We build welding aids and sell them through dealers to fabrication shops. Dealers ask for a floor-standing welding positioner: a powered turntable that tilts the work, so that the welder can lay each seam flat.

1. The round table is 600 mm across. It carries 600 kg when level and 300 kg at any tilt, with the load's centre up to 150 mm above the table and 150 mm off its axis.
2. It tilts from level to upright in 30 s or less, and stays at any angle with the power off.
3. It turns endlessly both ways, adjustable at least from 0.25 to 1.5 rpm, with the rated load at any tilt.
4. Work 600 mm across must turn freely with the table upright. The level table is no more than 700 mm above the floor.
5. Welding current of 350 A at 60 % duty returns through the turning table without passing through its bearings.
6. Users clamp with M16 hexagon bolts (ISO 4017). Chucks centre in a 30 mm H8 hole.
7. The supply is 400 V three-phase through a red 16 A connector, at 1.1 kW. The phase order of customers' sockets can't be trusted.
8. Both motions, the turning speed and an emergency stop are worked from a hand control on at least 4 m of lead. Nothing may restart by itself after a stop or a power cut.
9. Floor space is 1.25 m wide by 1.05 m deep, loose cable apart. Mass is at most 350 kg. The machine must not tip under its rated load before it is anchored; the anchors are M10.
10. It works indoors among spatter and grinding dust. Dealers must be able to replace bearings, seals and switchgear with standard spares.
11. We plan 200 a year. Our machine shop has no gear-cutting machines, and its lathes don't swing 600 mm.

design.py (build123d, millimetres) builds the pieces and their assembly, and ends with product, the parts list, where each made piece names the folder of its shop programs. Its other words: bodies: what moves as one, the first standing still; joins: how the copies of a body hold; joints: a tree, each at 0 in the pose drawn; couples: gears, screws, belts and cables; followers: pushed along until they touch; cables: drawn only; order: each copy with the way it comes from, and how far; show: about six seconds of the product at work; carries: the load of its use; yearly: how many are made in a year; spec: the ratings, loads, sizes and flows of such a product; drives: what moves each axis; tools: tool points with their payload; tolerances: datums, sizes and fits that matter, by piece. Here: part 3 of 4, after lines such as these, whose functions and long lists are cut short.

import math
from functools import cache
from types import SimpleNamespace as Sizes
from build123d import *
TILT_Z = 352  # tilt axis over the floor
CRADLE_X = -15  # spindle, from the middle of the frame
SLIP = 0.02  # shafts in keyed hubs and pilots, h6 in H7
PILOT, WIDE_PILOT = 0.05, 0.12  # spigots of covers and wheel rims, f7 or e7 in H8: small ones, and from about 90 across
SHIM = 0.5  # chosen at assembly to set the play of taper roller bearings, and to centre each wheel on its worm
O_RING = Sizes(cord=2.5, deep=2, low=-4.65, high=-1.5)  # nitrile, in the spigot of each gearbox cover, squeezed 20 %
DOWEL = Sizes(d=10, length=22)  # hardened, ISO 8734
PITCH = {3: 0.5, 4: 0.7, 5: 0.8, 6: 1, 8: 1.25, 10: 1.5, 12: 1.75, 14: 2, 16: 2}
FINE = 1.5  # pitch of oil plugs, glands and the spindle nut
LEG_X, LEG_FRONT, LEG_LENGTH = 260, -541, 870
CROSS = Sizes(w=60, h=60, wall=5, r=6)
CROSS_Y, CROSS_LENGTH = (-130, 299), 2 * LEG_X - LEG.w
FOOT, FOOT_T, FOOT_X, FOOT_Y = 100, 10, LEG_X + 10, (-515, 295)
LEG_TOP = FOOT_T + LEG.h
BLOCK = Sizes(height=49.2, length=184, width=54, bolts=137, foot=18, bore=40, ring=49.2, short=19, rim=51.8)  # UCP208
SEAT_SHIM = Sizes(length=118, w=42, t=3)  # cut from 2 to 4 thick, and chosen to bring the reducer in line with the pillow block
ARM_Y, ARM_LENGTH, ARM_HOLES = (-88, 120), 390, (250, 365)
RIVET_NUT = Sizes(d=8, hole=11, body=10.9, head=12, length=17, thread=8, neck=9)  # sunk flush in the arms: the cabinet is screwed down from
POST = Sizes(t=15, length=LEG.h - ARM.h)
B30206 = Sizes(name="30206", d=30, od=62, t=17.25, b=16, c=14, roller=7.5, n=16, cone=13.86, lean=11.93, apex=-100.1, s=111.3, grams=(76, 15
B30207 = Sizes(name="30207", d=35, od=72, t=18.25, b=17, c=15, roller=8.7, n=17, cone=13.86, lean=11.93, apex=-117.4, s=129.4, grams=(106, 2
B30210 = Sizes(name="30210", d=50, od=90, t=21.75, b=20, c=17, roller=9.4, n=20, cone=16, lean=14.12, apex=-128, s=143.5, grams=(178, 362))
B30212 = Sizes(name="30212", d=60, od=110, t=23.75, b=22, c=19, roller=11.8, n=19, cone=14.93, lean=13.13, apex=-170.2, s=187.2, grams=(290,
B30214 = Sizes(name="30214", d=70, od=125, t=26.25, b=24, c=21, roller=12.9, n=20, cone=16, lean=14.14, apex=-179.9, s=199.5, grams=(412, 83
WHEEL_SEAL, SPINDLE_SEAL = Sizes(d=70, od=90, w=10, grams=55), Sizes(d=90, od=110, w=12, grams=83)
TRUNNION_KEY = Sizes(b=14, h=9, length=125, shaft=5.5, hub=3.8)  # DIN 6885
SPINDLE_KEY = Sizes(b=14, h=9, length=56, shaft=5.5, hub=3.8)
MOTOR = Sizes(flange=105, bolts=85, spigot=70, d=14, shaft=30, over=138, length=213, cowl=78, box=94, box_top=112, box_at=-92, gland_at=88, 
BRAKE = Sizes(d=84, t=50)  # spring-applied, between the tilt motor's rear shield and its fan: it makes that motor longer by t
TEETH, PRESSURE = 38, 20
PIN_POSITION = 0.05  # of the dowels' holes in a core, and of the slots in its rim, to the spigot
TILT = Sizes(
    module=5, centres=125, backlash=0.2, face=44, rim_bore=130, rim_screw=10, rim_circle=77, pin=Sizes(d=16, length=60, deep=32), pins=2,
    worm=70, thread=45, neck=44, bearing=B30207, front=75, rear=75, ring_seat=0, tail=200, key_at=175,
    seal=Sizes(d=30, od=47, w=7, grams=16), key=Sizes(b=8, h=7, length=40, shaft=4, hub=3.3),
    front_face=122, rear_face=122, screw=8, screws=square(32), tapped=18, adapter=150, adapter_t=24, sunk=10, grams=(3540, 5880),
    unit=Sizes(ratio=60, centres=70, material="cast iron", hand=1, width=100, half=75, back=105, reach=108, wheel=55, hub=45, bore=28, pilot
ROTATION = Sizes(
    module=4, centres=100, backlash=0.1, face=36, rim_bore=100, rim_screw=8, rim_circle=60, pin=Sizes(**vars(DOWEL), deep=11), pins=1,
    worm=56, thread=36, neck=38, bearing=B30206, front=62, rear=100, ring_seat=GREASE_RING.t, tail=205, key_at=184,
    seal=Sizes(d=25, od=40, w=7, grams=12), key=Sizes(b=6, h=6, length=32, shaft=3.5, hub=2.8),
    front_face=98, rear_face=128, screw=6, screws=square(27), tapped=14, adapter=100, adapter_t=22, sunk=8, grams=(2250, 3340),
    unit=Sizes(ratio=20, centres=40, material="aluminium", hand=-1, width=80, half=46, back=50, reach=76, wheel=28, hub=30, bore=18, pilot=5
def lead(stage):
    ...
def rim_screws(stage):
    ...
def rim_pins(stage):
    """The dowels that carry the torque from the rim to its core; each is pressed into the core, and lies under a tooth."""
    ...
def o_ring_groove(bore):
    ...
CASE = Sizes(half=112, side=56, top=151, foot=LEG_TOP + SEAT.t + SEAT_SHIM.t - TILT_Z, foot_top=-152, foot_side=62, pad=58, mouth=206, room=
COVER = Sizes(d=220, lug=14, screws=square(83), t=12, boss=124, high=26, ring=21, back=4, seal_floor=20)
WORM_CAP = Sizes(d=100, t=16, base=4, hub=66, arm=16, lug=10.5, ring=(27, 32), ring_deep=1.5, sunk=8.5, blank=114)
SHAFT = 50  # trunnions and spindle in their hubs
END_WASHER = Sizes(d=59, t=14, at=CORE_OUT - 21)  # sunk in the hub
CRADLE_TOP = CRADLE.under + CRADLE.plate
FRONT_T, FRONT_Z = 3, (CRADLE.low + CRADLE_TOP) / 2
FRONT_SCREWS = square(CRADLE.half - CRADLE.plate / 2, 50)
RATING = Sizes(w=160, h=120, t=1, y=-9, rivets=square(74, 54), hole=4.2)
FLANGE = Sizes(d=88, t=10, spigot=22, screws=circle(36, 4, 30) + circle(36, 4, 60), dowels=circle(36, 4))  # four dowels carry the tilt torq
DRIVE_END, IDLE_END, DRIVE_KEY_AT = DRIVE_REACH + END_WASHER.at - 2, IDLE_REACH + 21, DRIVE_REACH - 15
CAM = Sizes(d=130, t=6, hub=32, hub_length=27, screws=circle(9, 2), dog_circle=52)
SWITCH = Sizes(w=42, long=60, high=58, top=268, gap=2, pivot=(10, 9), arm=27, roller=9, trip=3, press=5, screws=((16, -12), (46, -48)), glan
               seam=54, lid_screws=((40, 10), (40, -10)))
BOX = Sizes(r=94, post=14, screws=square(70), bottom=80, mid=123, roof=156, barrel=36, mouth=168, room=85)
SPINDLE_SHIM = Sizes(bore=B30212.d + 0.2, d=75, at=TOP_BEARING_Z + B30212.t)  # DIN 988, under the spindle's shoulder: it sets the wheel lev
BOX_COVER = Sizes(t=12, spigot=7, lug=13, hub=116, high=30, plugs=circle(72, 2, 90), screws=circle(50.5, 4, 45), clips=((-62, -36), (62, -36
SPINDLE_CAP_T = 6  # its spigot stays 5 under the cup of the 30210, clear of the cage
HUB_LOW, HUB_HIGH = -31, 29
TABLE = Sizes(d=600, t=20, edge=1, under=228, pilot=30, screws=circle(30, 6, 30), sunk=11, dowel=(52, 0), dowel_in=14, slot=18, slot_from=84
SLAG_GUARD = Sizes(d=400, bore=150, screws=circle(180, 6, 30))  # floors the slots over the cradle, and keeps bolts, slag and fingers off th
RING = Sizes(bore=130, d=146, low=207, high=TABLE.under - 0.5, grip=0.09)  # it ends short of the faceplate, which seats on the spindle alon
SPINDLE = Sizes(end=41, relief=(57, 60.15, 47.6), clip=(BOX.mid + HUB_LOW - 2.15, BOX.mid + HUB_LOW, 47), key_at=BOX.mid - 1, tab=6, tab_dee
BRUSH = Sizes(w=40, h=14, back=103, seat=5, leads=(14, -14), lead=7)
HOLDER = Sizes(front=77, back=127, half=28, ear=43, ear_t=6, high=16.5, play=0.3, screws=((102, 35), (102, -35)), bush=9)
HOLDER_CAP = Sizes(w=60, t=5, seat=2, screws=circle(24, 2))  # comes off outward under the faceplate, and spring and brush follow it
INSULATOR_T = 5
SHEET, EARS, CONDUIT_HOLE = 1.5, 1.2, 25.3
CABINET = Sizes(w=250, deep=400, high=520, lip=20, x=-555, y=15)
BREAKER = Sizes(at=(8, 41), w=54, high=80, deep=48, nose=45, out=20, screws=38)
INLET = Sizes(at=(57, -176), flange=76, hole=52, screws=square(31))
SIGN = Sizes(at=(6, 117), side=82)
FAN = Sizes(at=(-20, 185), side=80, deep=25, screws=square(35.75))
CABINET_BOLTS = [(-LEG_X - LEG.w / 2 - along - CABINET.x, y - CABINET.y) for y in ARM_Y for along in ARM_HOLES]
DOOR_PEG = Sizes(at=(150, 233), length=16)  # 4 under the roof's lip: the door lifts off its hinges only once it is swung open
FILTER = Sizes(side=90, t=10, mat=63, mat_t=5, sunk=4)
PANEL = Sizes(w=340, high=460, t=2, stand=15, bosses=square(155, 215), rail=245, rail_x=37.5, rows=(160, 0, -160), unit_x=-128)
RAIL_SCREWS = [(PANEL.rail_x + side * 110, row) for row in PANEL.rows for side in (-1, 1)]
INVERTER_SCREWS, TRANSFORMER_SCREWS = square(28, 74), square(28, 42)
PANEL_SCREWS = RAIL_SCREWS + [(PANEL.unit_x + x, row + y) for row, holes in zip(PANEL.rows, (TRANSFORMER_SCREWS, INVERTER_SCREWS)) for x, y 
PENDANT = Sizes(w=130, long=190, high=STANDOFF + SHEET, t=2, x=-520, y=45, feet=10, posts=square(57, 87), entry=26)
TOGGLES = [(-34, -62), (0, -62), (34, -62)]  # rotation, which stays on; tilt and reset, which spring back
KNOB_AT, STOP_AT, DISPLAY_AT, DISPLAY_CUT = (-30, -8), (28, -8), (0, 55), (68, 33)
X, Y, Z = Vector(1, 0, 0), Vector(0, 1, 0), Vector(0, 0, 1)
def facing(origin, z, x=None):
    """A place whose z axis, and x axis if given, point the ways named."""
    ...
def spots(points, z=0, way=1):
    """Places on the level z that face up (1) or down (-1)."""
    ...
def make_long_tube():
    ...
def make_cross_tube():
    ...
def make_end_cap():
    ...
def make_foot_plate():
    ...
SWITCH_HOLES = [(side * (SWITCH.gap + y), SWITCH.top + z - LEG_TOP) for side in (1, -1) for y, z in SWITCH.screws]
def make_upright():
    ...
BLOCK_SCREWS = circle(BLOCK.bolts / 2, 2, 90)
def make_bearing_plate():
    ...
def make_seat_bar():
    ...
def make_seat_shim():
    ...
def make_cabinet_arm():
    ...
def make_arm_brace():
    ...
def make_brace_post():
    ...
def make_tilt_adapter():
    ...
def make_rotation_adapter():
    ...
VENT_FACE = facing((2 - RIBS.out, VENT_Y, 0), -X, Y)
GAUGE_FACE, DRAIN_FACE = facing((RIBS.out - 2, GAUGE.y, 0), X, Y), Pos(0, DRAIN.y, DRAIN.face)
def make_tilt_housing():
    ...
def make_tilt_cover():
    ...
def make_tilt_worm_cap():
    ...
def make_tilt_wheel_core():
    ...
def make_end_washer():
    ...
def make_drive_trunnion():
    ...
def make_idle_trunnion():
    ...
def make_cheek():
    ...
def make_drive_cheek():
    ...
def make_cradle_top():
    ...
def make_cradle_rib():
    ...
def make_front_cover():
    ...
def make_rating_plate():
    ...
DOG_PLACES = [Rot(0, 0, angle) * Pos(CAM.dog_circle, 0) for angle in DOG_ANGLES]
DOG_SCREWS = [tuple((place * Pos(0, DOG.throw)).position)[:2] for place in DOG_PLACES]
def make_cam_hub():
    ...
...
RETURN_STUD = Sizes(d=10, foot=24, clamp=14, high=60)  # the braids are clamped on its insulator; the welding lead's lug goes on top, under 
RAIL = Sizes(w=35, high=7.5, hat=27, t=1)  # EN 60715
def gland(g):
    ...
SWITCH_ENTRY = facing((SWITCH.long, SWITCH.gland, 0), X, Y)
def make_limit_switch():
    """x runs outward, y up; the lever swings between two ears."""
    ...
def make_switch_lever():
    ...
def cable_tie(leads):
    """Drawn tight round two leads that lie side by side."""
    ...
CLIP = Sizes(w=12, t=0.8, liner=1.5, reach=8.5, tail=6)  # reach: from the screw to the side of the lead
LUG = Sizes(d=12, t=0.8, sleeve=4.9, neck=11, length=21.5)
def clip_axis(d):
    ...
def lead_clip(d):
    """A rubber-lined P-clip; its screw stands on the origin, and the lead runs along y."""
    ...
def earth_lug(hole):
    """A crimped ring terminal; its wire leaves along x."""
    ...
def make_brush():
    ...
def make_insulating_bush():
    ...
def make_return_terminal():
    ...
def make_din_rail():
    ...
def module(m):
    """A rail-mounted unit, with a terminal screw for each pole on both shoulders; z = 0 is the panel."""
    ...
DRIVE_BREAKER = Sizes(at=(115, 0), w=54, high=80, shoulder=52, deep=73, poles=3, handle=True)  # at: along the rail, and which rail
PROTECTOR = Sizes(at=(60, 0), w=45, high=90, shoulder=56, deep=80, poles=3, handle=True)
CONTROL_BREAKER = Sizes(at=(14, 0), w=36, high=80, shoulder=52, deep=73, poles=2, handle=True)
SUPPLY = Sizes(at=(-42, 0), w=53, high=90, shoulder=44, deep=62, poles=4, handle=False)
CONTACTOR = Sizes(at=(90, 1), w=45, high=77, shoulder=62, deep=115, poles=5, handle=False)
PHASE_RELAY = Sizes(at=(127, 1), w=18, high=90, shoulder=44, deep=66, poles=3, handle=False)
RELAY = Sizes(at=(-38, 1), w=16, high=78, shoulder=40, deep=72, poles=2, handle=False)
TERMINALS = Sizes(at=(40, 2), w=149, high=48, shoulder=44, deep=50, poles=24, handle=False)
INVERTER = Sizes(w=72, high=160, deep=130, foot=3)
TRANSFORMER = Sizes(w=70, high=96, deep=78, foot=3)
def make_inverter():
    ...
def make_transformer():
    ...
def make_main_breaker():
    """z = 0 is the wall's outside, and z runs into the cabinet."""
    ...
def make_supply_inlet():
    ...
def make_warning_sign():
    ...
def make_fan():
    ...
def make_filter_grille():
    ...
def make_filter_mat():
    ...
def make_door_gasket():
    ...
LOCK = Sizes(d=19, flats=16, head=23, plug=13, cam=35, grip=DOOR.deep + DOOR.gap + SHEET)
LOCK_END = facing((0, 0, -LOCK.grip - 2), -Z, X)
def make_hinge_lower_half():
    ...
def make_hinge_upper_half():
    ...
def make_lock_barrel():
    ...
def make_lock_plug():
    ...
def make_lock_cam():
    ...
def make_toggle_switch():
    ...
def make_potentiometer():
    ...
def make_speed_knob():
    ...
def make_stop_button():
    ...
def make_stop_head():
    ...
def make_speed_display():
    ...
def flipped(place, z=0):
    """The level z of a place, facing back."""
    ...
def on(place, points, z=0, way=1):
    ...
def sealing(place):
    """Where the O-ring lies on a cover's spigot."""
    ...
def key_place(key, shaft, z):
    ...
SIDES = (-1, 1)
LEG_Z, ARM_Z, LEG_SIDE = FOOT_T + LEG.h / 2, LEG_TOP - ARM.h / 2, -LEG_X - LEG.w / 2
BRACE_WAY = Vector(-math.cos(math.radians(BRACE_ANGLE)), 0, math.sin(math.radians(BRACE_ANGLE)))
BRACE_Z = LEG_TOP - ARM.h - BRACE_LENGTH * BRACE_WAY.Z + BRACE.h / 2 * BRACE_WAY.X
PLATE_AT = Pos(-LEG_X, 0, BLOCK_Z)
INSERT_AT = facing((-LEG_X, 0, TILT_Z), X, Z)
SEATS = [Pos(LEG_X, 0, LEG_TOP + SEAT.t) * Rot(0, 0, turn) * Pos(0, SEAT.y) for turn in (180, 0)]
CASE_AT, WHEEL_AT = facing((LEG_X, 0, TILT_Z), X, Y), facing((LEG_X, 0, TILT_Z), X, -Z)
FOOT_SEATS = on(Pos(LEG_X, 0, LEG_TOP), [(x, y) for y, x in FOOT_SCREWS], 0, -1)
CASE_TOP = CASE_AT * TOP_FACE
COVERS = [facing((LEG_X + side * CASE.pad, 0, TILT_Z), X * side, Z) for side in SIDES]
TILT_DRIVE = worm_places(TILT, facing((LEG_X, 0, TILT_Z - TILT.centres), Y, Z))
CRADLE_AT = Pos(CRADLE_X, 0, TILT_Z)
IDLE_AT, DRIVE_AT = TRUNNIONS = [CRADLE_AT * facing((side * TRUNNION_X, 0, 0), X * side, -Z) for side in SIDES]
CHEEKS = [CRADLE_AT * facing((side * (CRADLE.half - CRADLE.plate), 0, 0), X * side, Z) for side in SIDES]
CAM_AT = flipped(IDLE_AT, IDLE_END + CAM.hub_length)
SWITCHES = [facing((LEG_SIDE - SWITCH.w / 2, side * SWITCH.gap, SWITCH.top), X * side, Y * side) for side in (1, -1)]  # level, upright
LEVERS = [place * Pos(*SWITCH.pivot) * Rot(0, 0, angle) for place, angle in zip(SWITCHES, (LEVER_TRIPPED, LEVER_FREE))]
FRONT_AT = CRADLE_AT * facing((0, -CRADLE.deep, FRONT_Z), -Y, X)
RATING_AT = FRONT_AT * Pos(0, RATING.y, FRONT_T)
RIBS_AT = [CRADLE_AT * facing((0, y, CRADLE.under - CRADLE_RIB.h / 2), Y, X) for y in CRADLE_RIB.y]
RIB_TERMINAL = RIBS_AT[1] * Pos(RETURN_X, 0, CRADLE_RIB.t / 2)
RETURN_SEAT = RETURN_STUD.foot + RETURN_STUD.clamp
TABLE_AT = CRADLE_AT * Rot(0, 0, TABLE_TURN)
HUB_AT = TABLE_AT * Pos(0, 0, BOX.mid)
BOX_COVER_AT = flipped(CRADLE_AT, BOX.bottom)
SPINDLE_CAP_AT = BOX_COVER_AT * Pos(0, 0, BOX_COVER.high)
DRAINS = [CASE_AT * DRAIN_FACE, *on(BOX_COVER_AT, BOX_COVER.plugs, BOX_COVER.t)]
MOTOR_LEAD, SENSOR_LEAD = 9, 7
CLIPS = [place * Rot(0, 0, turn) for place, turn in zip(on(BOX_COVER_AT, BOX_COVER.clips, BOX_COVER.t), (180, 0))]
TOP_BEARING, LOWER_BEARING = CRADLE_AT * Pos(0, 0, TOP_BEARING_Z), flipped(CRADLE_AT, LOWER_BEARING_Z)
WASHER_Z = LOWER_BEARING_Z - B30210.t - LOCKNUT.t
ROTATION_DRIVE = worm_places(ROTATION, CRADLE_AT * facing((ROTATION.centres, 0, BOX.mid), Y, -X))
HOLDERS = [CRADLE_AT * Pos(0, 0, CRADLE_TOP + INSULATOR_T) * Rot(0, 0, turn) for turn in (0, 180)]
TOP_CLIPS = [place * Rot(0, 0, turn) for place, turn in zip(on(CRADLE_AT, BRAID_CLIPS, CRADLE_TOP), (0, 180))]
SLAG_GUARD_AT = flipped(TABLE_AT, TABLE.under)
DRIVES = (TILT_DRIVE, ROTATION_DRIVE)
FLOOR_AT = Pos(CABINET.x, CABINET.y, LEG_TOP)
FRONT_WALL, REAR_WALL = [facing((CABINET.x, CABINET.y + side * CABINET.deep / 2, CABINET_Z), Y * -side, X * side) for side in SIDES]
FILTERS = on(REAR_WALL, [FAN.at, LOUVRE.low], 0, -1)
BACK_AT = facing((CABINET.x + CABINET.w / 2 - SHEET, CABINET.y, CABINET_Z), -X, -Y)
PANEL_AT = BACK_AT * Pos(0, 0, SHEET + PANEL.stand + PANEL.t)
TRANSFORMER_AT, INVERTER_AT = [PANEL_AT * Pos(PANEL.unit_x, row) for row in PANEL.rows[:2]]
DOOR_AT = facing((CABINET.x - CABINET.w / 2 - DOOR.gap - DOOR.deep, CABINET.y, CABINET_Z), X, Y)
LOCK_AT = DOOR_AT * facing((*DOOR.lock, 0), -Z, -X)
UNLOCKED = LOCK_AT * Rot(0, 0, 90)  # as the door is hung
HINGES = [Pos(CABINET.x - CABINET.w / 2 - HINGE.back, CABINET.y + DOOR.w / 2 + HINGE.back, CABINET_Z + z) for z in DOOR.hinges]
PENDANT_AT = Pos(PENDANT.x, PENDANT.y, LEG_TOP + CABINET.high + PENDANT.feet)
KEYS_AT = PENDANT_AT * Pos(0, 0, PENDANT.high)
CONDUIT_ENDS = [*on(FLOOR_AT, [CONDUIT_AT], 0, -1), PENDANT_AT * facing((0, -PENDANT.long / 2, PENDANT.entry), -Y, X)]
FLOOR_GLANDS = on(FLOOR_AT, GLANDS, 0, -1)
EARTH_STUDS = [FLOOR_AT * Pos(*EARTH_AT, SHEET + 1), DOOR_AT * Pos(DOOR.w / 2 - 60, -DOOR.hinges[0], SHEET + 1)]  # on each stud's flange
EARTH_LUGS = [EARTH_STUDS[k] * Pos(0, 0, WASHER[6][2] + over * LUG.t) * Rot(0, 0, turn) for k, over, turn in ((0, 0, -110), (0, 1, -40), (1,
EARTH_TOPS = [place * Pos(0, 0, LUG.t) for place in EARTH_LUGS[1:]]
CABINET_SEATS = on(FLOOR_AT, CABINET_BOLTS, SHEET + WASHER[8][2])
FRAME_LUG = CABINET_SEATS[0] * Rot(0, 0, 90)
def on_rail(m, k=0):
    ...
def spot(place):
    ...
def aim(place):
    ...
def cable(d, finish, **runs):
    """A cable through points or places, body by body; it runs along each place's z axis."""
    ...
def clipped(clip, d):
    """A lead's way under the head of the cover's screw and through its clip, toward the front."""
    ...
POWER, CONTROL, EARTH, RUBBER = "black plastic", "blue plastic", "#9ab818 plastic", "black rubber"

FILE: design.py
LEAD_TIE, LOOP_TIE = (SENSOR_LEAD, SENSOR_LEAD), (MOTOR_LEAD, SENSOR_LEAD)
LEAD_TIES = [facing((-318, -140, 100), (-2, -0.4, -1), (-1, 0, 2)), facing((-428, -178, 56), (-4, 0, -1), (-1, 0, 4))]
LOOP_TIES = [facing((-75, 153, 147), (-6, 1, -1), (1, 6, 0)), facing((-345, 126, 106), (-3, -1, 0), Z), facing((-402, 24, 110), (-1, -3, -1), (0, -1, 3))]
UNDER_TIE, OVER_TIE = [[p * Pos(side * sum(leads) / 4, 0) for ties, leads in ((LEAD_TIES, LEAD_TIE), (LOOP_TIES, LOOP_TIE)) for p in ties] for side in SIDES]
# both leads of the rotation motor leave the cradle on the tilt axis, so that tilting bends them and does not pull them
MOTOR_RUN = [(-84, 250, 330), (-87, 180, 338), (-90, 115, 368), *clipped(CLIPS[0], MOTOR_LEAD), (-84, -4, 388), (-70, 6, 356)]
SENSOR_RUN = [(-42, 250, 332), (10, 180, 340), (50, 115, 370), *clipped(CLIPS[1], SENSOR_LEAD), (74, -4, 392), (88, 8, 358)]
MOTOR_LOOP = [(-26, 70, 272), (8, 100, 214), (24, 120, 175), (3, 135, 151), UNDER_TIE[2], (-160, 146, 140), (-241, 140, 118), UNDER_TIE[3], (-392, 90, 104), UNDER_TIE[4],
              (-412, -60, 100), (-353, -106, 100), (-302, -54, 100), (-345, 0, 88), (-420, 45, 35), (-475, 50, 28)]
SENSOR_LOOP = [(52, 74, 274), (8, 125, 204), OVER_TIE[2], (-162, 162, 128), (-244, 160, 116), OVER_TIE[3], (-394, 92, 114), OVER_TIE[4], (-400, -55, 113),
               (-352, -86, 112), (-314, -40, 112), (-340, 24, 98), (-415, 72, 42), (-475, 82, 28)]
TILT_LEAD = [(236, 298, 405), (248, 318, 330), (258, 342, 160), (226, 348, 58), (60, 340, 40), (-160, 345, 40), (-215, 358, 42), (-290, 355, 40), (-350, 280, 20), (-440, 120, 9), (-478, 30, 14)]
LIMIT_LEADS = ([(-304, 112, 218), (-310, 98, 170), (-296, 20, 150), (-296, -60, 145), (-280, -102, 155), (-256, -112, 158), (-238, -120, 136), (-262, -132, 110), UNDER_TIE[0],
                (-372, -160, 68), UNDER_TIE[1], (-478, -170, 32)],
               [(-296, -110, 212), (-274, -124, 168), (-285, -130, 128), OVER_TIE[0], (-374, -160, 76), OVER_TIE[1], (-458, -164, 46)])
DOOR_LOOP = [(-478, 100, 140), (-520, 160, 135), (-558, 178, 195), (-595, 182, 220), (-622, 182, 175), (-650, 180, 126)]  # slack in the door's earth lead for its whole swing
BRAID_BOWS = [(157, 39, 215), (167, 21, 215)]  # the far points on the way from the rear and the front half of a brush to their clip
BRAID_TAIL = [(124, 134, 210), (84, 152, 198), (48, 149, 180)]  # and on to the terminal


def braid(holder, clip, side, k):
    """One of a brush's two sleeved leads: the inner (0) or the outer (1)."""
    out = (k - 0.5) * BRUSH.lead
    start = [holder * facing((x, side * BRUSH.leads[k], BRUSH.h / 2), X) for x in (BRUSH.back, HOLDER.back + HOLDER_CAP.t)]
    held = [facing((clip * clip_axis(2 * BRUSH.lead)).position + (side * out, y * CLIP.w, 0), Y) for y in (-0.6, 0.6)]
    bow, tail = [[(CRADLE_X + side * x, y + shift, TILT_Z + z) for x, y, z in run] for run, shift in (([BRAID_BOWS[k]], 0), (BRAID_TAIL, 1.2 * out))]
    return cable(BRUSH.lead, RUBBER, cradle=[*start, facing(bow[0], Y), *held, *tail, RIB_TERMINAL * facing((side * 8, 0, RETURN_STUD.foot + RETURN_STUD.clamp / 2 + out), X * -side)])


# ================================================================ product data
RED, GREY, BLACK = "#e8261e paint", "#b9bdb2 paint", "blackened steel"
S235, IRON, SHEET_STEEL = "mild steel S235", "cast iron", "steel DC01"


def copies(*names):
    """Copy names, with "Screw-1..4" written out."""
    out = []
    for name in names:
        piece, numbers = name.rsplit("-", 1)
        first, last = (numbers.split("..") * 2)[:2]
        out += [f"{piece}-{k}" for k in range(int(first), int(last) + 1)]
    return out


def pairs(how, some, others):
    some, others = copies(some), copies(others)
    count = max(len(some), len(others))
    return [[some[k * len(some) // count], others[k * len(others) // count], how] for k in range(count)]


def put(names, way=None, travel=None, **how):
    step = {"put": copies(*names.split(", ")) if names[0] != "@" else [names], **how}
    return step | ({"from": [round(v, 3) for v in way], "travel": travel} if way else {})


def reach_in(names, way, travel):
    """Through the cabinet's open door, and then on to its seat."""
    return put(names, path=[list(way * travel), [-CABINET.w, 0, 0]])


def group(name, *steps):
    return {"group": name, "steps": list(steps)}


def thread(male, d, start, end, pitch=None):
    return {"male": male, "d": d, "pitch": pitch or PITCH[d], "from": [round(v, 3) for v in start], "to": [round(v, 3) for v in end]}


def tapped(d, places, deep, pitch=None):
    return [thread(False, d, p.position, (p * Pos(0, 0, -deep)).position, pitch) for p in places]


def male(d, start, end, pitch=None):
    return [thread(True, d, (0, 0, start), (0, 0, end), pitch)]


def female(d, high, pitch):
    return [thread(False, d, (0, 0, 0), (0, 0, high), pitch)]


def made(name, material, finish, **more):
    return {name: {"folder": name.lower().replace(" ", "_"), "material": material, "finish": finish, **more}}


def standard(size, *names, finish=None):
    return {name: {"bought": size} | ({"finish": finish} if finish else {}) for name in names}


def bought(name, what, material, finish, grams, threads=None, **more):
    return {name: {"bought": what, "material": material, "finish": finish, "grams": grams, **more} | ({"threads": threads} if threads else {})}


def taper_bearing(name, b):
    what = f"taper roller bearing {b.name}, {b.d} x {b.od} x {b.t}"
    return {key: entry for part, grams in zip(("outer", "inner"), b.grams) for key, entry in bought(f"{name} {part} ring", what, "bearing steel 100Cr6", "ground steel", grams).items()}


def seal_entry(name, seal):
    return bought(name, f"rotary shaft seal {seal.d} x {seal.od} x {seal.w}, type A, nbr", "rubber", "black rubber", seal.grams)


def key_entry(name, key):
    return bought(name, f"parallel key DIN6885 A {key.b} x {key.h} x {key.length}, steel C45", "steel C45", "steel", round(key.b * key.h * key.length * 0.0075))


def shim_entry(name, b):
    return bought(name, f"shim ring {SHIM_BORE[b.od]} x {b.od} x {SHIM}, steel, DIN 988", "spring steel", "steel", round((b.od**2 - SHIM_BORE[b.od] ** 2) * 0.003))


def o_ring_entry(name, bore):
    return standard(f"ORING {o_ring_groove(bore)[2]}x{O_RING.cord}", name)


def dowel_entry(name, pin):
    return bought(name, f"hardened dowel pin {pin.d} m6 x {pin.length}, steel, ISO 8734", "hardened steel, 60 HRC", "ground steel", round(pin.d**2 * pin.length * 0.0061))


def drive_entries(name, s, entries, extra="", grams=(5280, 180, 540)):
    u, motor = s.unit, "three-phase motor, frame 71 B14, 0.37 kW, 4 poles, 400 V, 1.1 A" + extra
    reducer = f"worm reducer, centres {u.centres}, {u.ratio}:1, hollow output {u.bore}, input IEC 71 B14"
    gears = f"matched worm gear set, centres {s.centres}, module {s.module}, {TEETH}:1, backlash {s.backlash}"
    return {
        **bought(f"{name} worm", f"{gears}: worm shaft, case-hardened to 58 HRC, flanks and journals ground", "case-hardening steel 16MnCr5", "ground steel", s.grams[0]),
        **bought(f"{name} wheel rim", f"{gears}: throated rim of spun CuSn12Ni, finished with its bore, screw holes and dowel slots", "phosphor bronze", "bronze", s.grams[1]),
        **made(f"{name} worm cap", IRON, RED),
        **made(f"{name} adapter", IRON, RED),
        **taper_bearing(f"{name} worm bearing", s.bearing),
        **shim_entry(f"{name} worm shim", s.bearing),
        **seal_entry(f"{name} worm seal", s.seal),
        **o_ring_entry(f"{name} worm O-ring", s.bearing.od),
        **key_entry(f"{name} worm key", s.key),
        **bought(f"{name} first stage case", reducer, u.material, RED, u.grams[0]),
        **bought(f"{name} first stage output", reducer, "iron hub with a bronze rim", "steel", u.grams[1]),
        **bought(f"{name} first stage input", reducer, "case-hardening steel 16MnCr5", "ground steel", u.grams[2]),
        **standard(f"ISO4762 M{u.bolt}x{u.bolt_length}", f"{name} first stage screw"),
        **bought(f"{name} motor", motor, "aluminium", RED, grams[0], tapped(6, spots(MOTOR_SCREWS), 11) + tapped(GLAND.d, entries, 12, FINE)),
        **bought(f"{name} motor cowl", motor, "mild steel", RED, grams[1]),
        **bought(f"{name} motor shaft", motor, "steel C45", "steel", grams[2]),
    }

def worm_steps(name, s, places, motor):
    """The worm screws into its wheel from the rear; then come its bearings, covers, first stage and motor."""
    up = places.motor.z_axis.direction
    return [
        put(f"{name} worm-1", Y, 330, lead=lead(s), at=spot(places.axis)),
        put(f"{name} worm bearing outer ring-1, {name} worm bearing inner ring-1", -Y, 60),
        *([put("Grease ring-1", Y, 140)] if s.ring_seat else []),
        put(f"{name} worm bearing outer ring-2, {name} worm bearing inner ring-2", Y, 140),
        put(f"{name} worm shim-1", -Y, 40),
        group(f"{name} worm cap", put(f"{name} worm cap-1"), put(f"{name} worm O-ring-1", Y, 35)),
        put(f"@{name} worm cap", -Y, 40),
        put(f"{name} cap screw-1..4", -Y, 30),
        group(f"{name} adapter", put(f"{name} adapter-1"), put(f"{name} worm seal-1", Y, 20), put(f"{name} worm O-ring-2", -Y, 35)),
        put(f"@{name} adapter", Y, 120),
        put(f"{name} adapter screw-1..4", Y, 35),
        put(f"{name} worm key-1", -up, 15),
        put(f"{name} first stage case-1, {name} first stage output-1, {name} first stage input-1", Y, 70),
        put(f"{name} first stage screw-1..4", Y, s.unit.bolt_length + 5),
        put(f"{name} motor-1, {name} motor cowl-1, {name} motor shaft-1", -up, 40),
        put(f"Motor bolt-{4 * motor - 3}..{4 * motor}", up, 17),
        put(f"Motor gland-{motor}", (places.motor * MOTOR_ENTRY).z_axis.direction, 12),
    ]


def hinge(name, on_body, moves, place, **more):
    return {"name": name, "type": "hinge", "on": on_body, "moves": moves, "at": spot(place), "axis": aim(place), **more}


def drive_bodies(name, *on_worm):
    return {f"{name.lower()} worm": copies(f"{name} worm-1", f"{name} worm bearing inner ring-1..2", f"{name} worm key-1", f"{name} first stage output-1", *on_worm),
            f"{name.lower()} rotor": copies(f"{name} motor shaft-1", f"{name} first stage input-1")}


def drive_couples(name, s):
    axis = name.lower()
    return [{"follows": f"{axis} worm", "drive": axis, "ratio": -TEETH, "between": copies(f"{name} worm-1", f"{name} wheel rim-1")},
            {"follows": f"{axis} rotor", "drive": f"{axis} worm", "ratio": s.unit.ratio, "between": copies(f"{name} first stage input-1", f"{name} first stage output-1"), "unit": True}]


def core_tolerances(s):
    """The dowels' holes are placed from the rim's seat on the flange and from its spigot."""
    datums = [[0, s.rim_circle - s.rim_screw / 2 - 2, s.face / 2], [0, (s.rim_bore - WIDE_PILOT) / 2, 0]]
    return {"datums": datums, "features": [{"at": spot(place), "position": PIN_POSITION} for place in spots(rim_pins(s), s.face / 2 + 5)]}


def ring_fit(d, under, over):
    """The bands of the collector ring and its seat only add to the grip, so that the copper stays tight when the brushes warm it."""
    return {"features": [{"at": [d / 2, 0, (RING.low + RING.high) / 2], "size": [under, over]}]}


def speed(s):
    """Degrees a second at the motor's 1370 rpm."""
    return round(1370 * 6 / TEETH / s.unit.ratio, 1)


FACE_AT = CRADLE_AT * Pos(0, 0, TABLE.under + TABLE.t)
PILLOW_BLOCK = "pillow block bearing UCP208, bore 40, with grease nipple"
LIMIT_SWITCH, STOP_BUTTON = "roller lever limit switch, 1 NC + 1 NO, 6 A, IP65", "mushroom emergency stop switch 22 mm, 2 NC, twist to release"
CAM_LOCK, BULLET_HINGE = "quarter-turn cam lock 19, grip 10.5, cam 35", "weld-on lift-off hinge 10 x 50"
FAN_FILTER = "louvred filter for an 80 mm fan, with a G3 mat, IP54"
CABLE_GLAND = ("black nylon cable gland M16 x 1.5 for 5 to 10 mm", "pa6", "black plastic", 6, male(GLAND.d, 0, -GLAND.thread, FINE))


if __name__ == "__main__":
    long_tube, cross_tube, end_cap, foot_plate, seat_bar = make_long_tube(), make_cross_tube(), make_end_cap(), make_foot_plate(), make_seat_bar()
    cabinet_arm, arm_brace, brace_post = make_cabinet_arm(), make_arm_brace(), make_brace_post()
    tilt_cover, cradle_rib, cam_dog, guard = make_tilt_cover(), make_cradle_rib(), make_cam_dog(), make_pendant_guard()
    holder, holder_cap, insulator, brush, brush_spring = make_brush_holder(), make_holder_cap(), make_holder_insulator(), make_brush(), make_brush_spring()
    seat_shim, cowl, motor_shaft = make_seat_shim(), make_motor_cowl(), make_motor_shaft()
    cups, cones = ({b.name: shape(b) for b in (B30206, B30207, B30210, B30212, B30214)} for shape in (bearing_cup, bearing_cone))
    assembly = Compound(children=[
        *[facing((side * LEG_X, LEG_FRONT, LEG_Z), Y, X) * long_tube for side in SIDES],  # Long tube
        *[facing((-CROSS_LENGTH / 2, y, FOOT_T + CROSS.h / 2), X, Y) * cross_tube for y in CROSS_Y],  # Cross tube
        *[facing((side * LEG_X, y, LEG_Z), way, X) * end_cap for y, way in ((LEG_FRONT, -Y), (LEG_FRONT + LEG_LENGTH, Y)) for side in SIDES],  # End cap
        *[Pos(side * FOOT_X, y, 0) * Rot(0, 0, turn) * foot_plate for y, turns in zip(FOOT_Y, ((180, 270), (90, 0))) for side, turn in zip(SIDES, turns)],  # Foot plate
        Pos(-LEG_X, 0, LEG_TOP) * make_upright(),  # Upright-1
        PLATE_AT * make_bearing_plate(),  # Bearing plate-1
        *[p * seat_bar for p in SEATS],  # Seat bar
        *[p * Pos(0, 0, SEAT_SHIM.t) * seat_shim for p in SEATS],  # Seat shim
        *[facing((LEG_SIDE, y, ARM_Z), -X, -Y) * cabinet_arm for y in ARM_Y],  # Cabinet arm
        *[Pos(LEG_SIDE - POST.t / 2, y, FOOT_T) * brace_post for y in ARM_Y],  # Brace post
        *[facing((LEG_SIDE - POST.t, y, BRACE_Z), BRACE_WAY, -Y) * arm_brace for y in ARM_Y],  # Arm brace

        CASE_AT * make_tilt_housing(),  # Tilt housing-1
        *[p * ring(*WASHER[12]) for p in FOOT_SEATS],  # Reducer foot washer
        *[p * Pos(0, 0, WASHER[12][2]) * cap_screw(12, 60) for p in FOOT_SEATS],  # Reducer foot screw
        *[p * tilt_cover for p in COVERS],  # Tilt cover
        *[sealing(p) * o_ring(CASE.mouth) for p in COVERS],  # Tilt cover O-ring
        *[p * hex_bolt(10, 30) for cover in COVERS for p in on(cover, COVER.screws, COVER.t)],  # Tilt cover bolt
        *[flipped(p, COVER.back) * cups["30214"] for p in COVERS],  # Wheel bearing outer ring
        *[flipped(p, COVER.back) * cones["30214"] for p in COVERS],  # Wheel bearing inner ring
        *[p * Pos(0, 0, COVER.back) * shim(B30214) for p in COVERS],  # Wheel shim
        *[flipped(p, COVER.seal_floor) * lip_seal(WHEEL_SEAL) for p in COVERS],  # Wheel seal
        WHEEL_AT * make_tilt_wheel_core(),  # Tilt wheel core-1
        WHEEL_AT * wheel_rim(TILT),  # Tilt wheel rim-1
        *[p * cap_screw(10, 55) for p in on(WHEEL_AT, rim_screws(TILT), -TILT.face / 2, -1)],  # Tilt rim screw
        *[p * dowel(TILT.pin) for p in on(WHEEL_AT, rim_pins(TILT), TILT.face / 2 - TILT.pin.deep)],  # Stop pin
        WHEEL_AT * Pos(0, 0, END_WASHER.at) * make_end_washer(),  # End washer-1
        WHEEL_AT * Pos(0, 0, END_WASHER.at + END_WASHER.t) * ring(*LOCK_WASHER),  # End lock washer-1
        WHEEL_AT * Pos(0, 0, END_WASHER.at + END_WASHER.t + LOCK_WASHER[2]) * hex_bolt(16, 45),  # End bolt-1
        TILT_DRIVE.axis * worm(TILT),  # Tilt worm-1
        *[p * cups["30207"] for p in TILT_DRIVE.bearings],  # Tilt worm bearing outer ring
        *[p * cones["30207"] for p in TILT_DRIVE.bearings],  # Tilt worm bearing inner ring
        TILT_DRIVE.shim * shim(TILT.bearing),  # Tilt worm shim-1
        TILT_DRIVE.cap * make_tilt_worm_cap(),  # Tilt worm cap-1
        *[p * cap_screw(8, 20) for p in on(TILT_DRIVE.cap, TILT.screws, WORM_CAP.t - WORM_CAP.sunk)],  # Tilt cap screw
        TILT_DRIVE.adapter * make_tilt_adapter(),  # Tilt adapter-1
        *[p * cap_screw(8, 30) for p in on(TILT_DRIVE.adapter, TILT.screws, TILT.adapter_t - TILT.sunk)],  # Tilt adapter screw
        TILT_DRIVE.seal * lip_seal(TILT.seal),  # Tilt worm seal-1
        *[sealing(p) * o_ring(TILT.bearing.od) for p in (TILT_DRIVE.cap, TILT_DRIVE.adapter)],  # Tilt worm O-ring
        TILT_DRIVE.key * parallel_key(TILT.key),  # Tilt worm key-1
        TILT_DRIVE.unit * unit_case(TILT.unit),  # Tilt first stage case-1
        TILT_DRIVE.unit * unit_output(TILT),  # Tilt first stage output-1
        TILT_DRIVE.motor * unit_input(TILT.unit),  # Tilt first stage input-1
        *[p * cap_screw(8, TILT.unit.bolt_length) for p in on(TILT_DRIVE.unit, TILT.unit.bolts, TILT.unit.width / 2 - TILT.unit.bolt)],  # Tilt first stage screw
        TILT_DRIVE.motor * motor_housing(MOTOR_ENTRY, brake=BRAKE.t),  # Tilt motor-1
        TILT_DRIVE.motor * make_motor_cowl(BRAKE.t),  # Tilt motor cowl-1
        TILT_DRIVE.motor * make_motor_shaft(BRAKE.t),  # Tilt motor shaft-1
        *[p * hex_bolt(6, 16) for drive in DRIVES for p in on(drive.motor, MOTOR_SCREWS, UNIT_FLANGE)],  # Motor bolt
        *[p * gland(GLAND) for p in [drive.motor * MOTOR_ENTRY for drive in DRIVES] + [ROTATION_DRIVE.motor * SENSOR_ENTRY]],  # Motor gland
        CASE_TOP * ring(16.2, 20, SEALING_T),  # Filler ring-1
        CASE_TOP * Pos(0, 0, SEALING_T) * make_filler_plug(),  # Filler plug-1
        CASE_TOP * Pos(-72, -6, 0) * make_reducer_label(),  # Reducer label-1
        CASE_AT * VENT_FACE * make_vent_screw(),  # Vent screw-1
        CASE_AT * GAUGE_FACE * make_sight_glass(),  # Sight glass-1
        *[p * ring(12.2, 15.5, SEALING_T) for p in DRAINS],  # Drain ring
        *[p * Pos(0, 0, SEALING_T) * make_drain_plug() for p in DRAINS],  # Drain plug

        PLATE_AT * Rot(0, 0, 90) * make_pillow_block(),  # Pillow block-1
        INSERT_AT * make_insert_outer_ring(),  # Pillow block outer ring-1
        INSERT_AT * make_insert_inner_ring(),  # Pillow block inner ring-1
        *[INSERT_AT * p * make_grub_screw() for p in grub_places((BLOCK.bore - SLIP) / 2 + 6)],  # Grub screw
        *[p * ring(*WASHER[14]) for p in on(PLATE_AT, BLOCK_SCREWS, BLOCK.foot)],  # Pillow block washer
        *[p * cap_screw(14, 35) for p in on(PLATE_AT, BLOCK_SCREWS, BLOCK.foot + WASHER[14][2])],  # Pillow block screw
        IDLE_AT * Pos(0, 0, IDLE_END) * make_cam_hub(),  # Cam hub-1
        CAM_AT * make_cam_disc(),  # Cam disc-1
        *[p * cap_screw(6, 45) for p in on(CAM_AT, CAM.screws, -CAM.t, -1)],  # Cam screw
        *[CAM_AT * p * cam_dog for p in DOG_PLACES],  # Cam dog
        *[p * cap_screw(5, 16) for p in on(CAM_AT, DOG_SCREWS, -CAM.t, -1)],  # Dog screw
        *[p * make_limit_switch() for p in SWITCHES],  # Limit switch
        *[p * make_switch_lever() for p in LEVERS],  # Limit switch lever
        *[p * SWITCH_ENTRY * gland(GLAND) for p in SWITCHES],  # Switch gland
        *[facing((LEG_SIDE - SWITCH.w, y, LEG_TOP + z), -X, Y) * cap_screw(5, 50) for y, z in SWITCH_HOLES],  # Switch screw

        CHEEKS[0] * make_cheek(),  # Cheek-1
        CHEEKS[1] * make_drive_cheek(),  # Drive cheek-1
        CRADLE_AT * Pos(0, 0, CRADLE_TOP) * make_cradle_top(),  # Cradle top-1
        *[p * cradle_rib for p in RIBS_AT],  # Cradle rib
        IDLE_AT * make_idle_trunnion(),  # Idle trunnion-1
        DRIVE_AT * make_drive_trunnion(),  # Drive trunnion-1
        DRIVE_AT * key_place(TRUNNION_KEY, SHAFT, DRIVE_KEY_AT) * parallel_key(TRUNNION_KEY),  # Trunnion key-1
        *[p * cap_screw(8, 20) for end in TRUNNIONS for p in on(end, FLANGE.screws, FLANGE.t)],  # Trunnion screw
        *[p * dowel(DOWEL) for p in on(DRIVE_AT, FLANGE.dowels, FLANGE.t, -1)],  # Trunnion dowel
        FRONT_AT * make_front_cover(),  # Front cover-1
        *[p * cap_screw(6, 12) for p in on(FRONT_AT, FRONT_SCREWS, FRONT_T)],  # Front cover screw
        RATING_AT * make_rating_plate(),  # Rating plate-1
        *[p * make_rivet() for p in on(RATING_AT, RATING.rivets, RATING.t)],  # Rivet

        CRADLE_AT * make_rotation_housing(),  # Rotation housing-1
        *[p * cap_screw(12, 30) for p in on(CRADLE_AT, BOX.screws, CRADLE_TOP)],  # Rotation housing screw
        BOX_COVER_AT * make_rotation_cover(),  # Rotation cover-1
        *[p * cap_screw(8, 25) for p in on(BOX_COVER_AT, BOX.screws, BOX_COVER.t)],  # Rotation cover screw
        sealing(BOX_COVER_AT) * o_ring(BOX.mouth),  # Rotation cover O-ring-1
        SPINDLE_CAP_AT * make_spindle_cap(),  # Spindle cap-1
        sealing(SPINDLE_CAP_AT) * o_ring(B30210.od),  # Spindle cap O-ring-1
        *[p * cap_screw(5, 16) for p in on(SPINDLE_CAP_AT, BOX_COVER.screws, SPINDLE_CAP_T)],  # Spindle cap screw
        CLIPS[0] * lead_clip(MOTOR_LEAD),  # Motor lead clip-1
        CLIPS[1] * lead_clip(SENSOR_LEAD),  # Sensor lead clip-1
        *[p * lead_clip(2 * BRUSH.lead) for p in TOP_CLIPS],  # Braid clip
        *[p * Pos(0, 0, 2 * CLIP.t) * cap_screw(5, 10) for p in CLIPS + TOP_CLIPS],  # Clip screw
        TOP_BEARING * cups["30212"],  # Top bearing outer ring-1
        TOP_BEARING * cones["30212"],  # Top bearing inner ring-1
        TABLE_AT * Pos(0, 0, SPINDLE_SHIM.at) * ring(SPINDLE_SHIM.bore, SPINDLE_SHIM.d, SHIM),  # Spindle shim-1
        LOWER_BEARING * cups["30210"],  # Lower bearing outer ring-1
        LOWER_BEARING * cones["30210"],  # Lower bearing inner ring-1
        flipped(CRADLE_AT, CRADLE_TOP) * lip_seal(SPINDLE_SEAL),  # Spindle seal-1
        TABLE_AT * make_spindle(),  # Spindle-1
        TABLE_AT * key_place(SPINDLE_KEY, SHAFT, SPINDLE.key_at) * parallel_key(SPINDLE_KEY),  # Spindle key-1
        HUB_AT * make_rotation_wheel_core(),  # Rotation wheel core-1
        HUB_AT * wheel_rim(ROTATION),  # Rotation wheel rim-1
        *[p * cap_screw(8, 45) for p in on(HUB_AT, rim_screws(ROTATION), -ROTATION.face / 2, -1)],  # Rotation rim screw
        *[p * dowel(ROTATION.pin) for p in on(HUB_AT, rim_pins(ROTATION), ROTATION.face / 2 - ROTATION.pin.deep)],  # Rim dowel
        flipped(HUB_AT, HUB_LOW) * make_circlip(),  # Circlip-1
        TABLE_AT * Pos(0, 0, WASHER_Z) * make_tab_washer(),  # Tab washer-1
        flipped(TABLE_AT, WASHER_Z) * make_spindle_nut(),  # Spindle nut-1
        TABLE_AT * make_collector_ring(),  # Collector ring-1
        TABLE_AT * Pos(0, 0, TABLE.under) * make_faceplate(),  # Faceplate-1
        *[p * cap_screw(10, 25) for p in on(TABLE_AT, TABLE.screws, TABLE.under + TABLE.t - TABLE.sunk)],  # Faceplate screw
        TABLE_AT * Pos(*TABLE.dowel, TABLE.under - TABLE.dowel_in) * dowel(DOWEL),  # Faceplate dowel-1
        SLAG_GUARD_AT * make_slag_guard(),  # Slag guard-1
        *[p * pan_screw(8) for p in on(SLAG_GUARD_AT, SLAG_GUARD.screws, SHEET)],  # Slag guard screw
        ROTATION_DRIVE.axis * worm(ROTATION),  # Rotation worm-1
        *[p * cups["30206"] for p in ROTATION_DRIVE.bearings],  # Rotation worm bearing outer ring
        *[p * cones["30206"] for p in ROTATION_DRIVE.bearings],  # Rotation worm bearing inner ring
        ROTATION_DRIVE.bearings[1] * Pos(0, 0, B30206.t) * make_grease_ring(),  # Grease ring-1
        ROTATION_DRIVE.shim * shim(ROTATION.bearing),  # Rotation worm shim-1
        ROTATION_DRIVE.cap * make_rotation_worm_cap(),  # Rotation worm cap-1
        *[p * cap_screw(6, 20) for p in on(ROTATION_DRIVE.cap, ROTATION.screws, SQUARE_CAP.t)],  # Rotation cap screw
        ROTATION_DRIVE.adapter * make_rotation_adapter(),  # Rotation adapter-1
        *[p * cap_screw(6, 25) for p in on(ROTATION_DRIVE.adapter, ROTATION.screws, ROTATION.adapter_t - ROTATION.sunk)],  # Rotation adapter screw
        ROTATION_DRIVE.seal * lip_seal(ROTATION.seal),  # Rotation worm seal-1
        *[sealing(p) * o_ring(ROTATION.bearing.od) for p in (ROTATION_DRIVE.cap, ROTATION_DRIVE.adapter)],  # Rotation worm O-ring
        ROTATION_DRIVE.key * parallel_key(ROTATION.key),  # Rotation worm key-1
        ROTATION_DRIVE.unit * unit_case(ROTATION.unit),  # Rotation first stage case-1
        ROTATION_DRIVE.unit * unit_output(ROTATION),  # Rotation first stage output-1
        ROTATION_DRIVE.motor * unit_input(ROTATION.unit),  # Rotation first stage input-1
        *[p * cap_screw(6, ROTATION.unit.bolt_length) for p in on(ROTATION_DRIVE.unit, ROTATION.unit.bolts, ROTATION.unit.width / 2 - ROTATION.unit.bolt)],  # Rotation first stage screw
        ROTATION_DRIVE.motor * motor_housing(MOTOR_ENTRY, SENSOR_ENTRY),  # Rotation motor-1
        ROTATION_DRIVE.motor * cowl,  # Rotation motor cowl-1
        ROTATION_DRIVE.motor * motor_shaft,  # Rotation motor shaft-1
        *[p * Pos(0, 0, -INSULATOR_T) * insulator for p in HOLDERS],  # Holder insulator
        *[p * holder for p in HOLDERS],  # Brush holder
        *[p * brush for p in HOLDERS],  # Brush
        *[p * facing((BRUSH.back - BRUSH.seat, 0, BRUSH.h / 2), X, Y) * brush_spring for p in HOLDERS],  # Brush spring
        *[p * HOLDER_BACK * holder_cap for p in HOLDERS],  # Holder cap
        *[p * cap_screw(4, 16) for place in HOLDERS for p in on(place * HOLDER_BACK, HOLDER_CAP.screws, HOLDER_CAP.t)],  # Holder cap screw
        *[p * make_insulating_bush() for place in HOLDERS for p in on(place, HOLDER.screws, HOLDER.ear_t)],  # Insulating bush
        *[p * cap_screw(6, 25) for place in HOLDERS for p in on(place, HOLDER.screws, HOLDER.ear_t + 2)],  # Holder screw
        RIB_TERMINAL * make_return_terminal(),  # Return terminal-1
        RIB_TERMINAL * Pos(0, 0, RETURN_SEAT) * ring(*WASHER[10]),  # Return washer-1
        RIB_TERMINAL * Pos(0, 0, RETURN_SEAT + WASHER[10][2]) * nut(10),  # Return nut-1
        *[p * cable_tie(LEAD_TIE) for p in LEAD_TIES],  # Lead tie
        *[p * cable_tie(LOOP_TIE) for p in LOOP_TIES],  # Loop tie

        FLOOR_AT * make_cabinet_floor(),  # Cabinet floor-1
        FRONT_WALL * make_cabinet_front(),  # Cabinet front-1
        REAR_WALL * make_cabinet_rear(),  # Cabinet rear-1
        BACK_AT * make_cabinet_back(),  # Cabinet back-1
        flipped(FLOOR_AT, CABINET.high) * make_cabinet_roof(),  # Cabinet roof-1
        *[p * make_rivet_nut() for p in on(FLOOR_AT, CABINET_BOLTS)],  # Cabinet nut
        *[p * ring(*WASHER[8]) for p in on(FLOOR_AT, CABINET_BOLTS, SHEET)],  # Cabinet washer
        FRAME_LUG * earth_lug(WASHER[8][0]),  # Frame earth lug-1
        *[p * cap_screw(8, 20) for p in (FRAME_LUG * Pos(0, 0, LUG.t), *CABINET_SEATS[1:])],  # Cabinet bolt
        *[p * Pos(0, 0, -1) * weld_stud(25) for p in EARTH_STUDS],  # Earth stud
        *[p * ring(*WASHER[6]) for p in EARTH_STUDS],  # Earth washer
        *[p * earth_lug(WASHER[6][0]) for p in EARTH_LUGS],  # Earth lug
        *[p * ring(*SPRING_WASHER) for p in EARTH_TOPS],  # Earth spring washer
        *[p * Pos(0, 0, SPRING_WASHER[2]) * nut(6) for p in EARTH_TOPS],  # Earth nut
        *[p * ring(6, 16, PANEL.stand) for p in on(BACK_AT, PANEL.bosses, SHEET)],  # Weld boss
        PANEL_AT * make_mounting_panel(),  # Mounting panel-1
        *[p * make_clinch_nut() for p in on(PANEL_AT, PANEL_SCREWS, -PANEL.t, -1)],  # Panel nut
        *[p * ring(*WASHER[6]) for p in on(PANEL_AT, PANEL.bosses)],  # Boss washer
        *[p * cap_screw(6, 16) for p in on(PANEL_AT, PANEL.bosses, WASHER[6][2])],  # Boss screw
        *[PANEL_AT * Pos(PANEL.rail_x, row) * make_din_rail() for row in PANEL.rows],  # DIN rail
        *[p * pan_screw(8) for p in on(PANEL_AT, RAIL_SCREWS, RAIL.t) + on(TRANSFORMER_AT, TRANSFORMER_SCREWS, TRANSFORMER.foot) + on(INVERTER_AT, INVERTER_SCREWS, INVERTER.foot)],  # Panel screw
        TRANSFORMER_AT * make_transformer(),  # Control transformer-1
        INVERTER_AT * make_inverter(),  # Inverter-1
        on_rail(DRIVE_BREAKER) * module(DRIVE_BREAKER),  # Inverter breaker-1
        on_rail(PROTECTOR) * module(PROTECTOR),  # Motor protector-1
        on_rail(CONTROL_BREAKER) * module(CONTROL_BREAKER),  # Control breaker-1
        on_rail(SUPPLY) * module(SUPPLY),  # Power supply-1
        *[on_rail(CONTACTOR, k) * module(CONTACTOR) for k in range(3)],  # Contactor
        *[on_rail(RELAY, k) * module(RELAY) for k in range(2)],  # Relay
        on_rail(PHASE_RELAY) * module(PHASE_RELAY),  # Phase relay-1
        on_rail(TERMINALS) * module(TERMINALS),  # Terminal row-1
        FRONT_WALL * Pos(*BREAKER.at) * make_main_breaker(),  # Main breaker-1
        flipped(FRONT_WALL * Pos(*BREAKER.at), BREAKER.deep + 2 * SHEET) * make_breaker_bracket(),  # Breaker bracket-1
        *[p * pan_screw(8) for p in on(FRONT_WALL, BREAKER_SCREWS, 0, -1)],  # Bracket screw
        FRONT_WALL * Pos(*INLET.at) * make_supply_inlet(),  # Supply inlet-1
        *[p * pan_screw(12) for p in on(FRONT_WALL, around(INLET.at, INLET.screws), -5, -1)],  # Inlet screw
        *[p * nut(4) for p in on(FRONT_WALL, BREAKER_SCREWS, 2 * SHEET) + on(FRONT_WALL, around(INLET.at, INLET.screws), SHEET)],  # Front nut
        FRONT_WALL * Pos(*SIGN.at) * make_warning_sign(),  # Warning sign-1
        REAR_WALL * Pos(*FAN.at, SHEET) * make_fan(),  # Fan-1
        *[p * make_filter_grille() for p in FILTERS],  # Filter grille
        *[p * make_filter_mat() for p in FILTERS],  # Filter mat
        *[p * pan_screw(40) for p in on(FILTERS[0], FAN.screws, FILTER.t - FILTER.sunk)],  # Fan screw
        *[p * pan_screw(12) for p in on(FILTERS[1], FAN.screws, FILTER.t - FILTER.sunk)],  # Filter screw
        *[p * nut(4) for p in on(FILTERS[0], FAN.screws, -SHEET - FAN.deep, -1) + on(FILTERS[1], FAN.screws, -SHEET, -1)],  # Fan nut
        *[p * gland(GLAND) for p in FLOOR_GLANDS],  # Floor gland
        *[flipped(p, -SHEET) * thin_nut(GLAND.d, 22, 5) for p in FLOOR_GLANDS],  # Gland nut
        *[p * gland(FITTING) for p in CONDUIT_ENDS],  # Conduit fitting
        *[flipped(p, -SHEET) * thin_nut(FITTING.d, 30, 6) for p in CONDUIT_ENDS],  # Fitting nut

        DOOR_AT * make_cabinet_door(),  # Cabinet door-1
        DOOR_AT * Pos(0, 0, SHEET) * make_door_gasket(),  # Door gasket-1
        DOOR_AT * Pos(*DOOR_PEG.at, SHEET) * weld_stud(DOOR_PEG.length),  # Door peg-1
        *[p * make_hinge_lower_half() for p in HINGES],  # Hinge lower half
        *[p * make_hinge_upper_half() for p in HINGES],  # Hinge upper half
        LOCK_AT * make_lock_barrel(),  # Lock barrel-1
        UNLOCKED * make_lock_plug(),  # Lock plug-1
        UNLOCKED * make_lock_cam(),  # Lock cam-1
        UNLOCKED * LOCK_END * pan_screw(6),  # Lock screw-1
        flipped(LOCK_AT, -SHEET) * thin_nut(LOCK.d, 22, 3),  # Lock nut-1

        PENDANT_AT * make_pendant_box(),  # Pendant box-1
        *[PENDANT_AT * Rot(0, 0, turn) * Pos(PENDANT.w / 2, 0) * guard for turn in (0, 180)],  # Pendant guard
        *[p * make_standoff() for p in on(PENDANT_AT, PENDANT.posts, SHEET)],  # Standoff
        *[p * make_rubber_foot() for p in on(PENDANT_AT, PENDANT.posts)],  # Rubber foot
        *[p * pan_screw(10) for p in on(PENDANT_AT, PENDANT.posts, -2.8, -1) + on(KEYS_AT, PENDANT.posts, PENDANT.t)],  # Pendant screw
        KEYS_AT * make_pendant_panel(),  # Pendant panel-1
        KEYS_AT * Pos(*TOGGLES[0]) * make_toggle_switch(),  # Toggle switch-1
        *[p * make_toggle_switch() for p in on(KEYS_AT, TOGGLES[1:])],  # Jog switch
        *[p * thin_nut(12, 14, 2.5) for p in on(KEYS_AT, TOGGLES, PENDANT.t)],  # Toggle nut
        KEYS_AT * Pos(*KNOB_AT) * make_potentiometer(),  # Speed potentiometer-1
        KEYS_AT * Pos(*KNOB_AT, PENDANT.t) * thin_nut(7, 10, 2.5),  # Potentiometer nut-1
        KEYS_AT * Pos(*KNOB_AT, 7) * make_speed_knob(),  # Speed knob-1
        KEYS_AT * Pos(*STOP_AT, PENDANT.t) * make_stop_button(),  # Emergency stop-1
        KEYS_AT * Pos(*STOP_AT, PENDANT.t) * make_stop_head(),  # Emergency stop head-1
        flipped(KEYS_AT * Pos(*STOP_AT)) * thin_nut(22, 26, 6),  # Emergency stop nut-1
        KEYS_AT * Pos(*DISPLAY_AT, PENDANT.t) * make_speed_display(),  # Speed display-1
    ])

product = {
    "name": "Two-axis welding positioner, 600 mm faceplate",
    "yearly": 200,
    "pieces": {
        **{key: entry for name in ("Long tube", "Cross tube", "End cap", "Foot plate", "Upright", "Bearing plate", "Seat bar", "Seat shim", "Cabinet arm", "Brace post", "Arm brace",
                                   "Cheek", "Drive cheek", "Cradle top", "Cradle rib", "Front cover") for key, entry in made(name, S235, RED).items()},
        **made("Rating plate", "aluminium 5052-H32", "aluminium"),
        **made("Idle trunnion", "steel C45", RED),
        **made("Drive trunnion", "alloy steel 42CrMo4", RED),
        **standard("ISO4762 M8x20", "Trunnion screw", "Tilt cap screw", finish=RED),
        **dowel_entry("Trunnion dowel", DOWEL),
        **key_entry("Trunnion key", TRUNNION_KEY),
        **standard("ISO4762 M6x12", "Front cover screw", finish=RED),
        **bought("Rivet", "blind rivet 4 x 8, dome, aluminium, grip 3 to 5", "aluminium AlMg3.5", "aluminium", 0.7, set=True),

        **made("Tilt housing", IRON, RED),
        **made("Tilt cover", IRON, RED),
        **made("Tilt wheel core", "ductile iron", RED),
        **made("End washer", "steel C45", RED),
        **drive_entries("Tilt", TILT, [MOTOR_ENTRY], f", with a compact spring-applied brake, 4 N m, and its rectifier, {MOTOR.length + BRAKE.t} long behind the flange", (6380, 280, 600)),
        **o_ring_entry("Tilt cover O-ring", CASE.mouth),
        **taper_bearing("Wheel bearing", B30214),
        **shim_entry("Wheel shim", B30214),
        **seal_entry("Wheel seal", WHEEL_SEAL),
        **standard("ISO4762 M12x60", "Reducer foot screw", finish=RED),
        **standard("ISO7089 M12", "Reducer foot washer", finish=RED),
        **standard("ISO4017 M10x30", "Tilt cover bolt", finish=RED),
        **standard("ISO4762 M10x55", "Tilt rim screw"),
        **dowel_entry("Stop pin", TILT.pin),
        **standard("ISO4017 M16x45", "End bolt", finish=RED),
        **bought("End lock washer", "wedge lock washer pair M16, 17 x 25.4 x 3.4, DIN 25201", "steel C45", RED, 7),
        **standard("ISO4762 M8x30", "Tilt adapter screw"),
        **standard("ISO4017 M6x16", "Motor bolt", finish=RED),
        **bought("Vent screw", "vented socket screw M8 x 10, bore 2", "stainless steel 304", RED, 9, male(8, 0, -10)),
        **bought("Motor gland", *CABLE_GLAND),
        **bought("Filler ring", "sealing ring DIN 7603 A 16 x 20 x 1.5, copper", "copper", "copper", 1.4),
        **bought("Filler plug", "screw plug DIN910 M16x1.5, steel, hexagon head 17", S235, RED, 37, male(16, 0, -12, FINE)),
        **bought("Drain ring", "sealing ring DIN 7603 A 12 x 15.5 x 1.5, copper", "copper", "copper", 1),
        **bought("Drain plug", "screw plug DIN908 M12x1.5, steel, hexagon socket 6", S235, "zinc steel", 13, male(12, 0, -12, FINE)),
        **bought("Sight glass", "oil sight glass M20 x 1.5 with its seal", "aluminium", "aluminium", 14, male(20, 0, -10, FINE)),
        **bought("Reducer label", "self-adhesive data plate 52 x 32", "aluminium", "dark grey paint", 2),

        **bought("Pillow block", PILLOW_BLOCK, IRON, RED, 1380),
        **bought("Pillow block outer ring", PILLOW_BLOCK, "bearing steel 100Cr6", RED, 341),
        **bought("Pillow block inner ring", PILLOW_BLOCK, "bearing steel 100Cr6", RED, 279, tapped(8, grub_places(BLOCK.rim / 2), 5.8)),
        **standard("ISO4026 M8x6", "Grub screw"),
        **standard("ISO7089 M14", "Pillow block washer", finish=RED),
        **standard("ISO4762 M14x35", "Pillow block screw", finish=RED),
        **made("Cam hub", S235, BLACK),
        **made("Cam disc", S235, BLACK),
        **made("Cam dog", "alloy steel 42CrMo4", BLACK),
        **standard("ISO4762 M6x45", "Cam screw", finish=BLACK),
        **standard("ISO4762 M5x16", "Dog screw", finish=BLACK),
        **bought("Limit switch", LIMIT_SWITCH, "zinc die-cast", "#c4b49c paint", 260, tapped(GLAND.d, [SWITCH_ENTRY], 12, FINE)),
        **bought("Limit switch lever", LIMIT_SWITCH, "steel", BLACK, 18),
        **bought("Switch gland", *CABLE_GLAND),
        **standard("ISO4762 M5x50", "Switch screw"),

        **made("Rotation housing", IRON, RED),
        **made("Rotation cover", IRON, RED),
        **made("Spindle cap", IRON, RED),
        **made("Rotation wheel core", IRON, "cast iron"),
        **made("Spindle", "steel C45", "steel"),
        **made("Faceplate", S235, BLACK),  # not painted: the welding current passes through its face
        **made("Slag guard", "galvanised steel DX51D", "zinc steel"),
        **standard("ISO7045 M4x8", "Slag guard screw"),
        **dowel_entry("Faceplate dowel", DOWEL),
        **dowel_entry("Rim dowel", ROTATION.pin),
        **drive_entries("Rotation", ROTATION, [MOTOR_ENTRY, SENSOR_ENTRY], ", with thermistors"),
        **bought("Grease ring", "metal grease seal Nilos 30206 AV, sheet 0.3", "zinc steel", "zinc steel", 7),
        **o_ring_entry("Rotation cover O-ring", BOX.mouth),
        **o_ring_entry("Spindle cap O-ring", B30210.od),
        **bought("Motor lead clip", f"cushioned steel loop clamp for a {MOTOR_LEAD} mm lead, screw M5", "zinc steel", "zinc steel", 6),
        **bought("Sensor lead clip", f"cushioned steel loop clamp for a {SENSOR_LEAD} mm lead, screw M5", "zinc steel", "zinc steel", 6),
        **bought("Braid clip", f"cushioned steel loop clamp for a {2 * BRUSH.lead} mm bundle, screw M5", "zinc steel", "zinc steel", 8),
        **standard("ISO4762 M5x10", "Clip screw"),
        **taper_bearing("Top bearing", B30212),
        **bought("Spindle shim", f"shim ring {B30212.d} x {SPINDLE_SHIM.d} x {SHIM}, steel, DIN 988", "spring steel", "steel", 6),
        **taper_bearing("Lower bearing", B30210),
        **seal_entry("Spindle seal", SPINDLE_SEAL),
        **key_entry("Spindle key", SPINDLE_KEY),
        **standard("ISO4762 M12x30", "Rotation housing screw"),
        **standard("ISO4762 M8x25", "Rotation cover screw"),
        **standard("ISO4762 M5x16", "Spindle cap screw"),
        **standard("ISO4762 M8x45", "Rotation rim screw"),
        **standard("ISO4762 M10x25", "Faceplate screw", finish=BLACK),
        **standard("ISO4762 M6x20", "Rotation cap screw"),
        **standard("ISO4762 M6x25", "Rotation adapter screw", "Holder screw"),
        **bought("Circlip", "shaft circlip DIN 471 50 x 2, groove 47 x 2.15", "spring steel", "blackened spring steel", 10),
        **bought("Tab washer", "tab washer MB10, DIN 5406", "steel", "steel", 16),
        **bought("Spindle nut", "slotted bearing nut KM10, M50 x 1.5, DIN 981", "steel", "steel", 140, female(SHAFT, LOCKNUT.high, FINE)),
        **made("Collector ring", "copper", "copper"),
        **made("Brush holder", "brass C360", "brass"),
        **made("Holder insulator", "phenolic laminate", "brown plastic"),
        **made("Holder cap", "phenolic laminate", "brown plastic"),
        **standard("ISO4762 M4x16", "Holder cap screw"),
        **made("Brush spring", "spring steel", "steel"),
        **bought("Brush", "copper-graphite earthing brush 40 x 14 with two braids in silicone sleeves, 200 A", "copper graphite", "#7a4a34 paint", 85),
        **bought("Insulating bush", "insulating shoulder bush M6, 9 x 5.5", "pa6", "natural white nylon", 0.5),
        **{key: entry for name in ("Lead tie", "Loop tie") for key, entry in bought(name, "cable tie 4.8 x 120, nylon", "pa6", "natural white nylon", 0.7).items()},
        **bought("Return terminal", "insulated stud terminal M10 on an M8 foot, 400 A", "glass-filled polyester, brass studs", "dark red plastic", 80,
                 male(8, 0, -8) + male(RETURN_STUD.d, RETURN_SEAT, RETURN_STUD.high)),
        **standard("ISO7089 M10", "Return washer"),
        **standard("ISO4032 M10", "Return nut"),

        **{key: entry for name in ("Cabinet floor", "Cabinet front", "Cabinet rear", "Cabinet back", "Cabinet roof", "Cabinet door") for key, entry in made(name, SHEET_STEEL, GREY).items()},
        **made("Mounting panel", "galvanised steel DX51D", "zinc steel"),
        **made("Breaker bracket", "galvanised steel DX51D", "zinc steel"),
        **standard("ISO4762 M8x20", "Cabinet bolt"),
        **standard("ISO7089 M8", "Cabinet washer"),
        **bought("Cabinet nut", "blind rivet nut M8, small countersunk head, sheet 0.5-3, steel", "zinc steel", "zinc steel", 5.3,
                 tapped(RIVET_NUT.d, spots([(0, 0)], RIVET_NUT.thread - RIVET_NUT.length), RIVET_NUT.thread)),
        **bought("Earth stud", "weld stud M6 x 25, ISO 13918 PT, steel 4.8, copper plated", S235, "copper plated steel", 4.6, male(6, 2, 25)),
        **bought("Weld boss", "round weld nut M6, 16 x 15, steel", S235, GREY, 20, female(6, PANEL.stand, 1)),
        **standard("ISO7089 M6", "Earth washer", "Boss washer"),
        **bought("Earth lug", "insulated cable lug for an M6 stud and a 2.5 mm2 core", "copper, tinned", "tin", 1.2),
        **bought("Frame earth lug", "insulated cable lug for an M8 stud and a 2.5 mm2 core", "copper, tinned", "tin", 1.2),
        **bought("Earth spring washer", "spring lock washer M6, DIN 127 B, 6.1 x 11.8 x 1.6", "spring steel", "zinc steel", 0.9),
        **standard("ISO4032 M6", "Earth nut"),
        **standard("CLINCH M4", "Panel nut"),
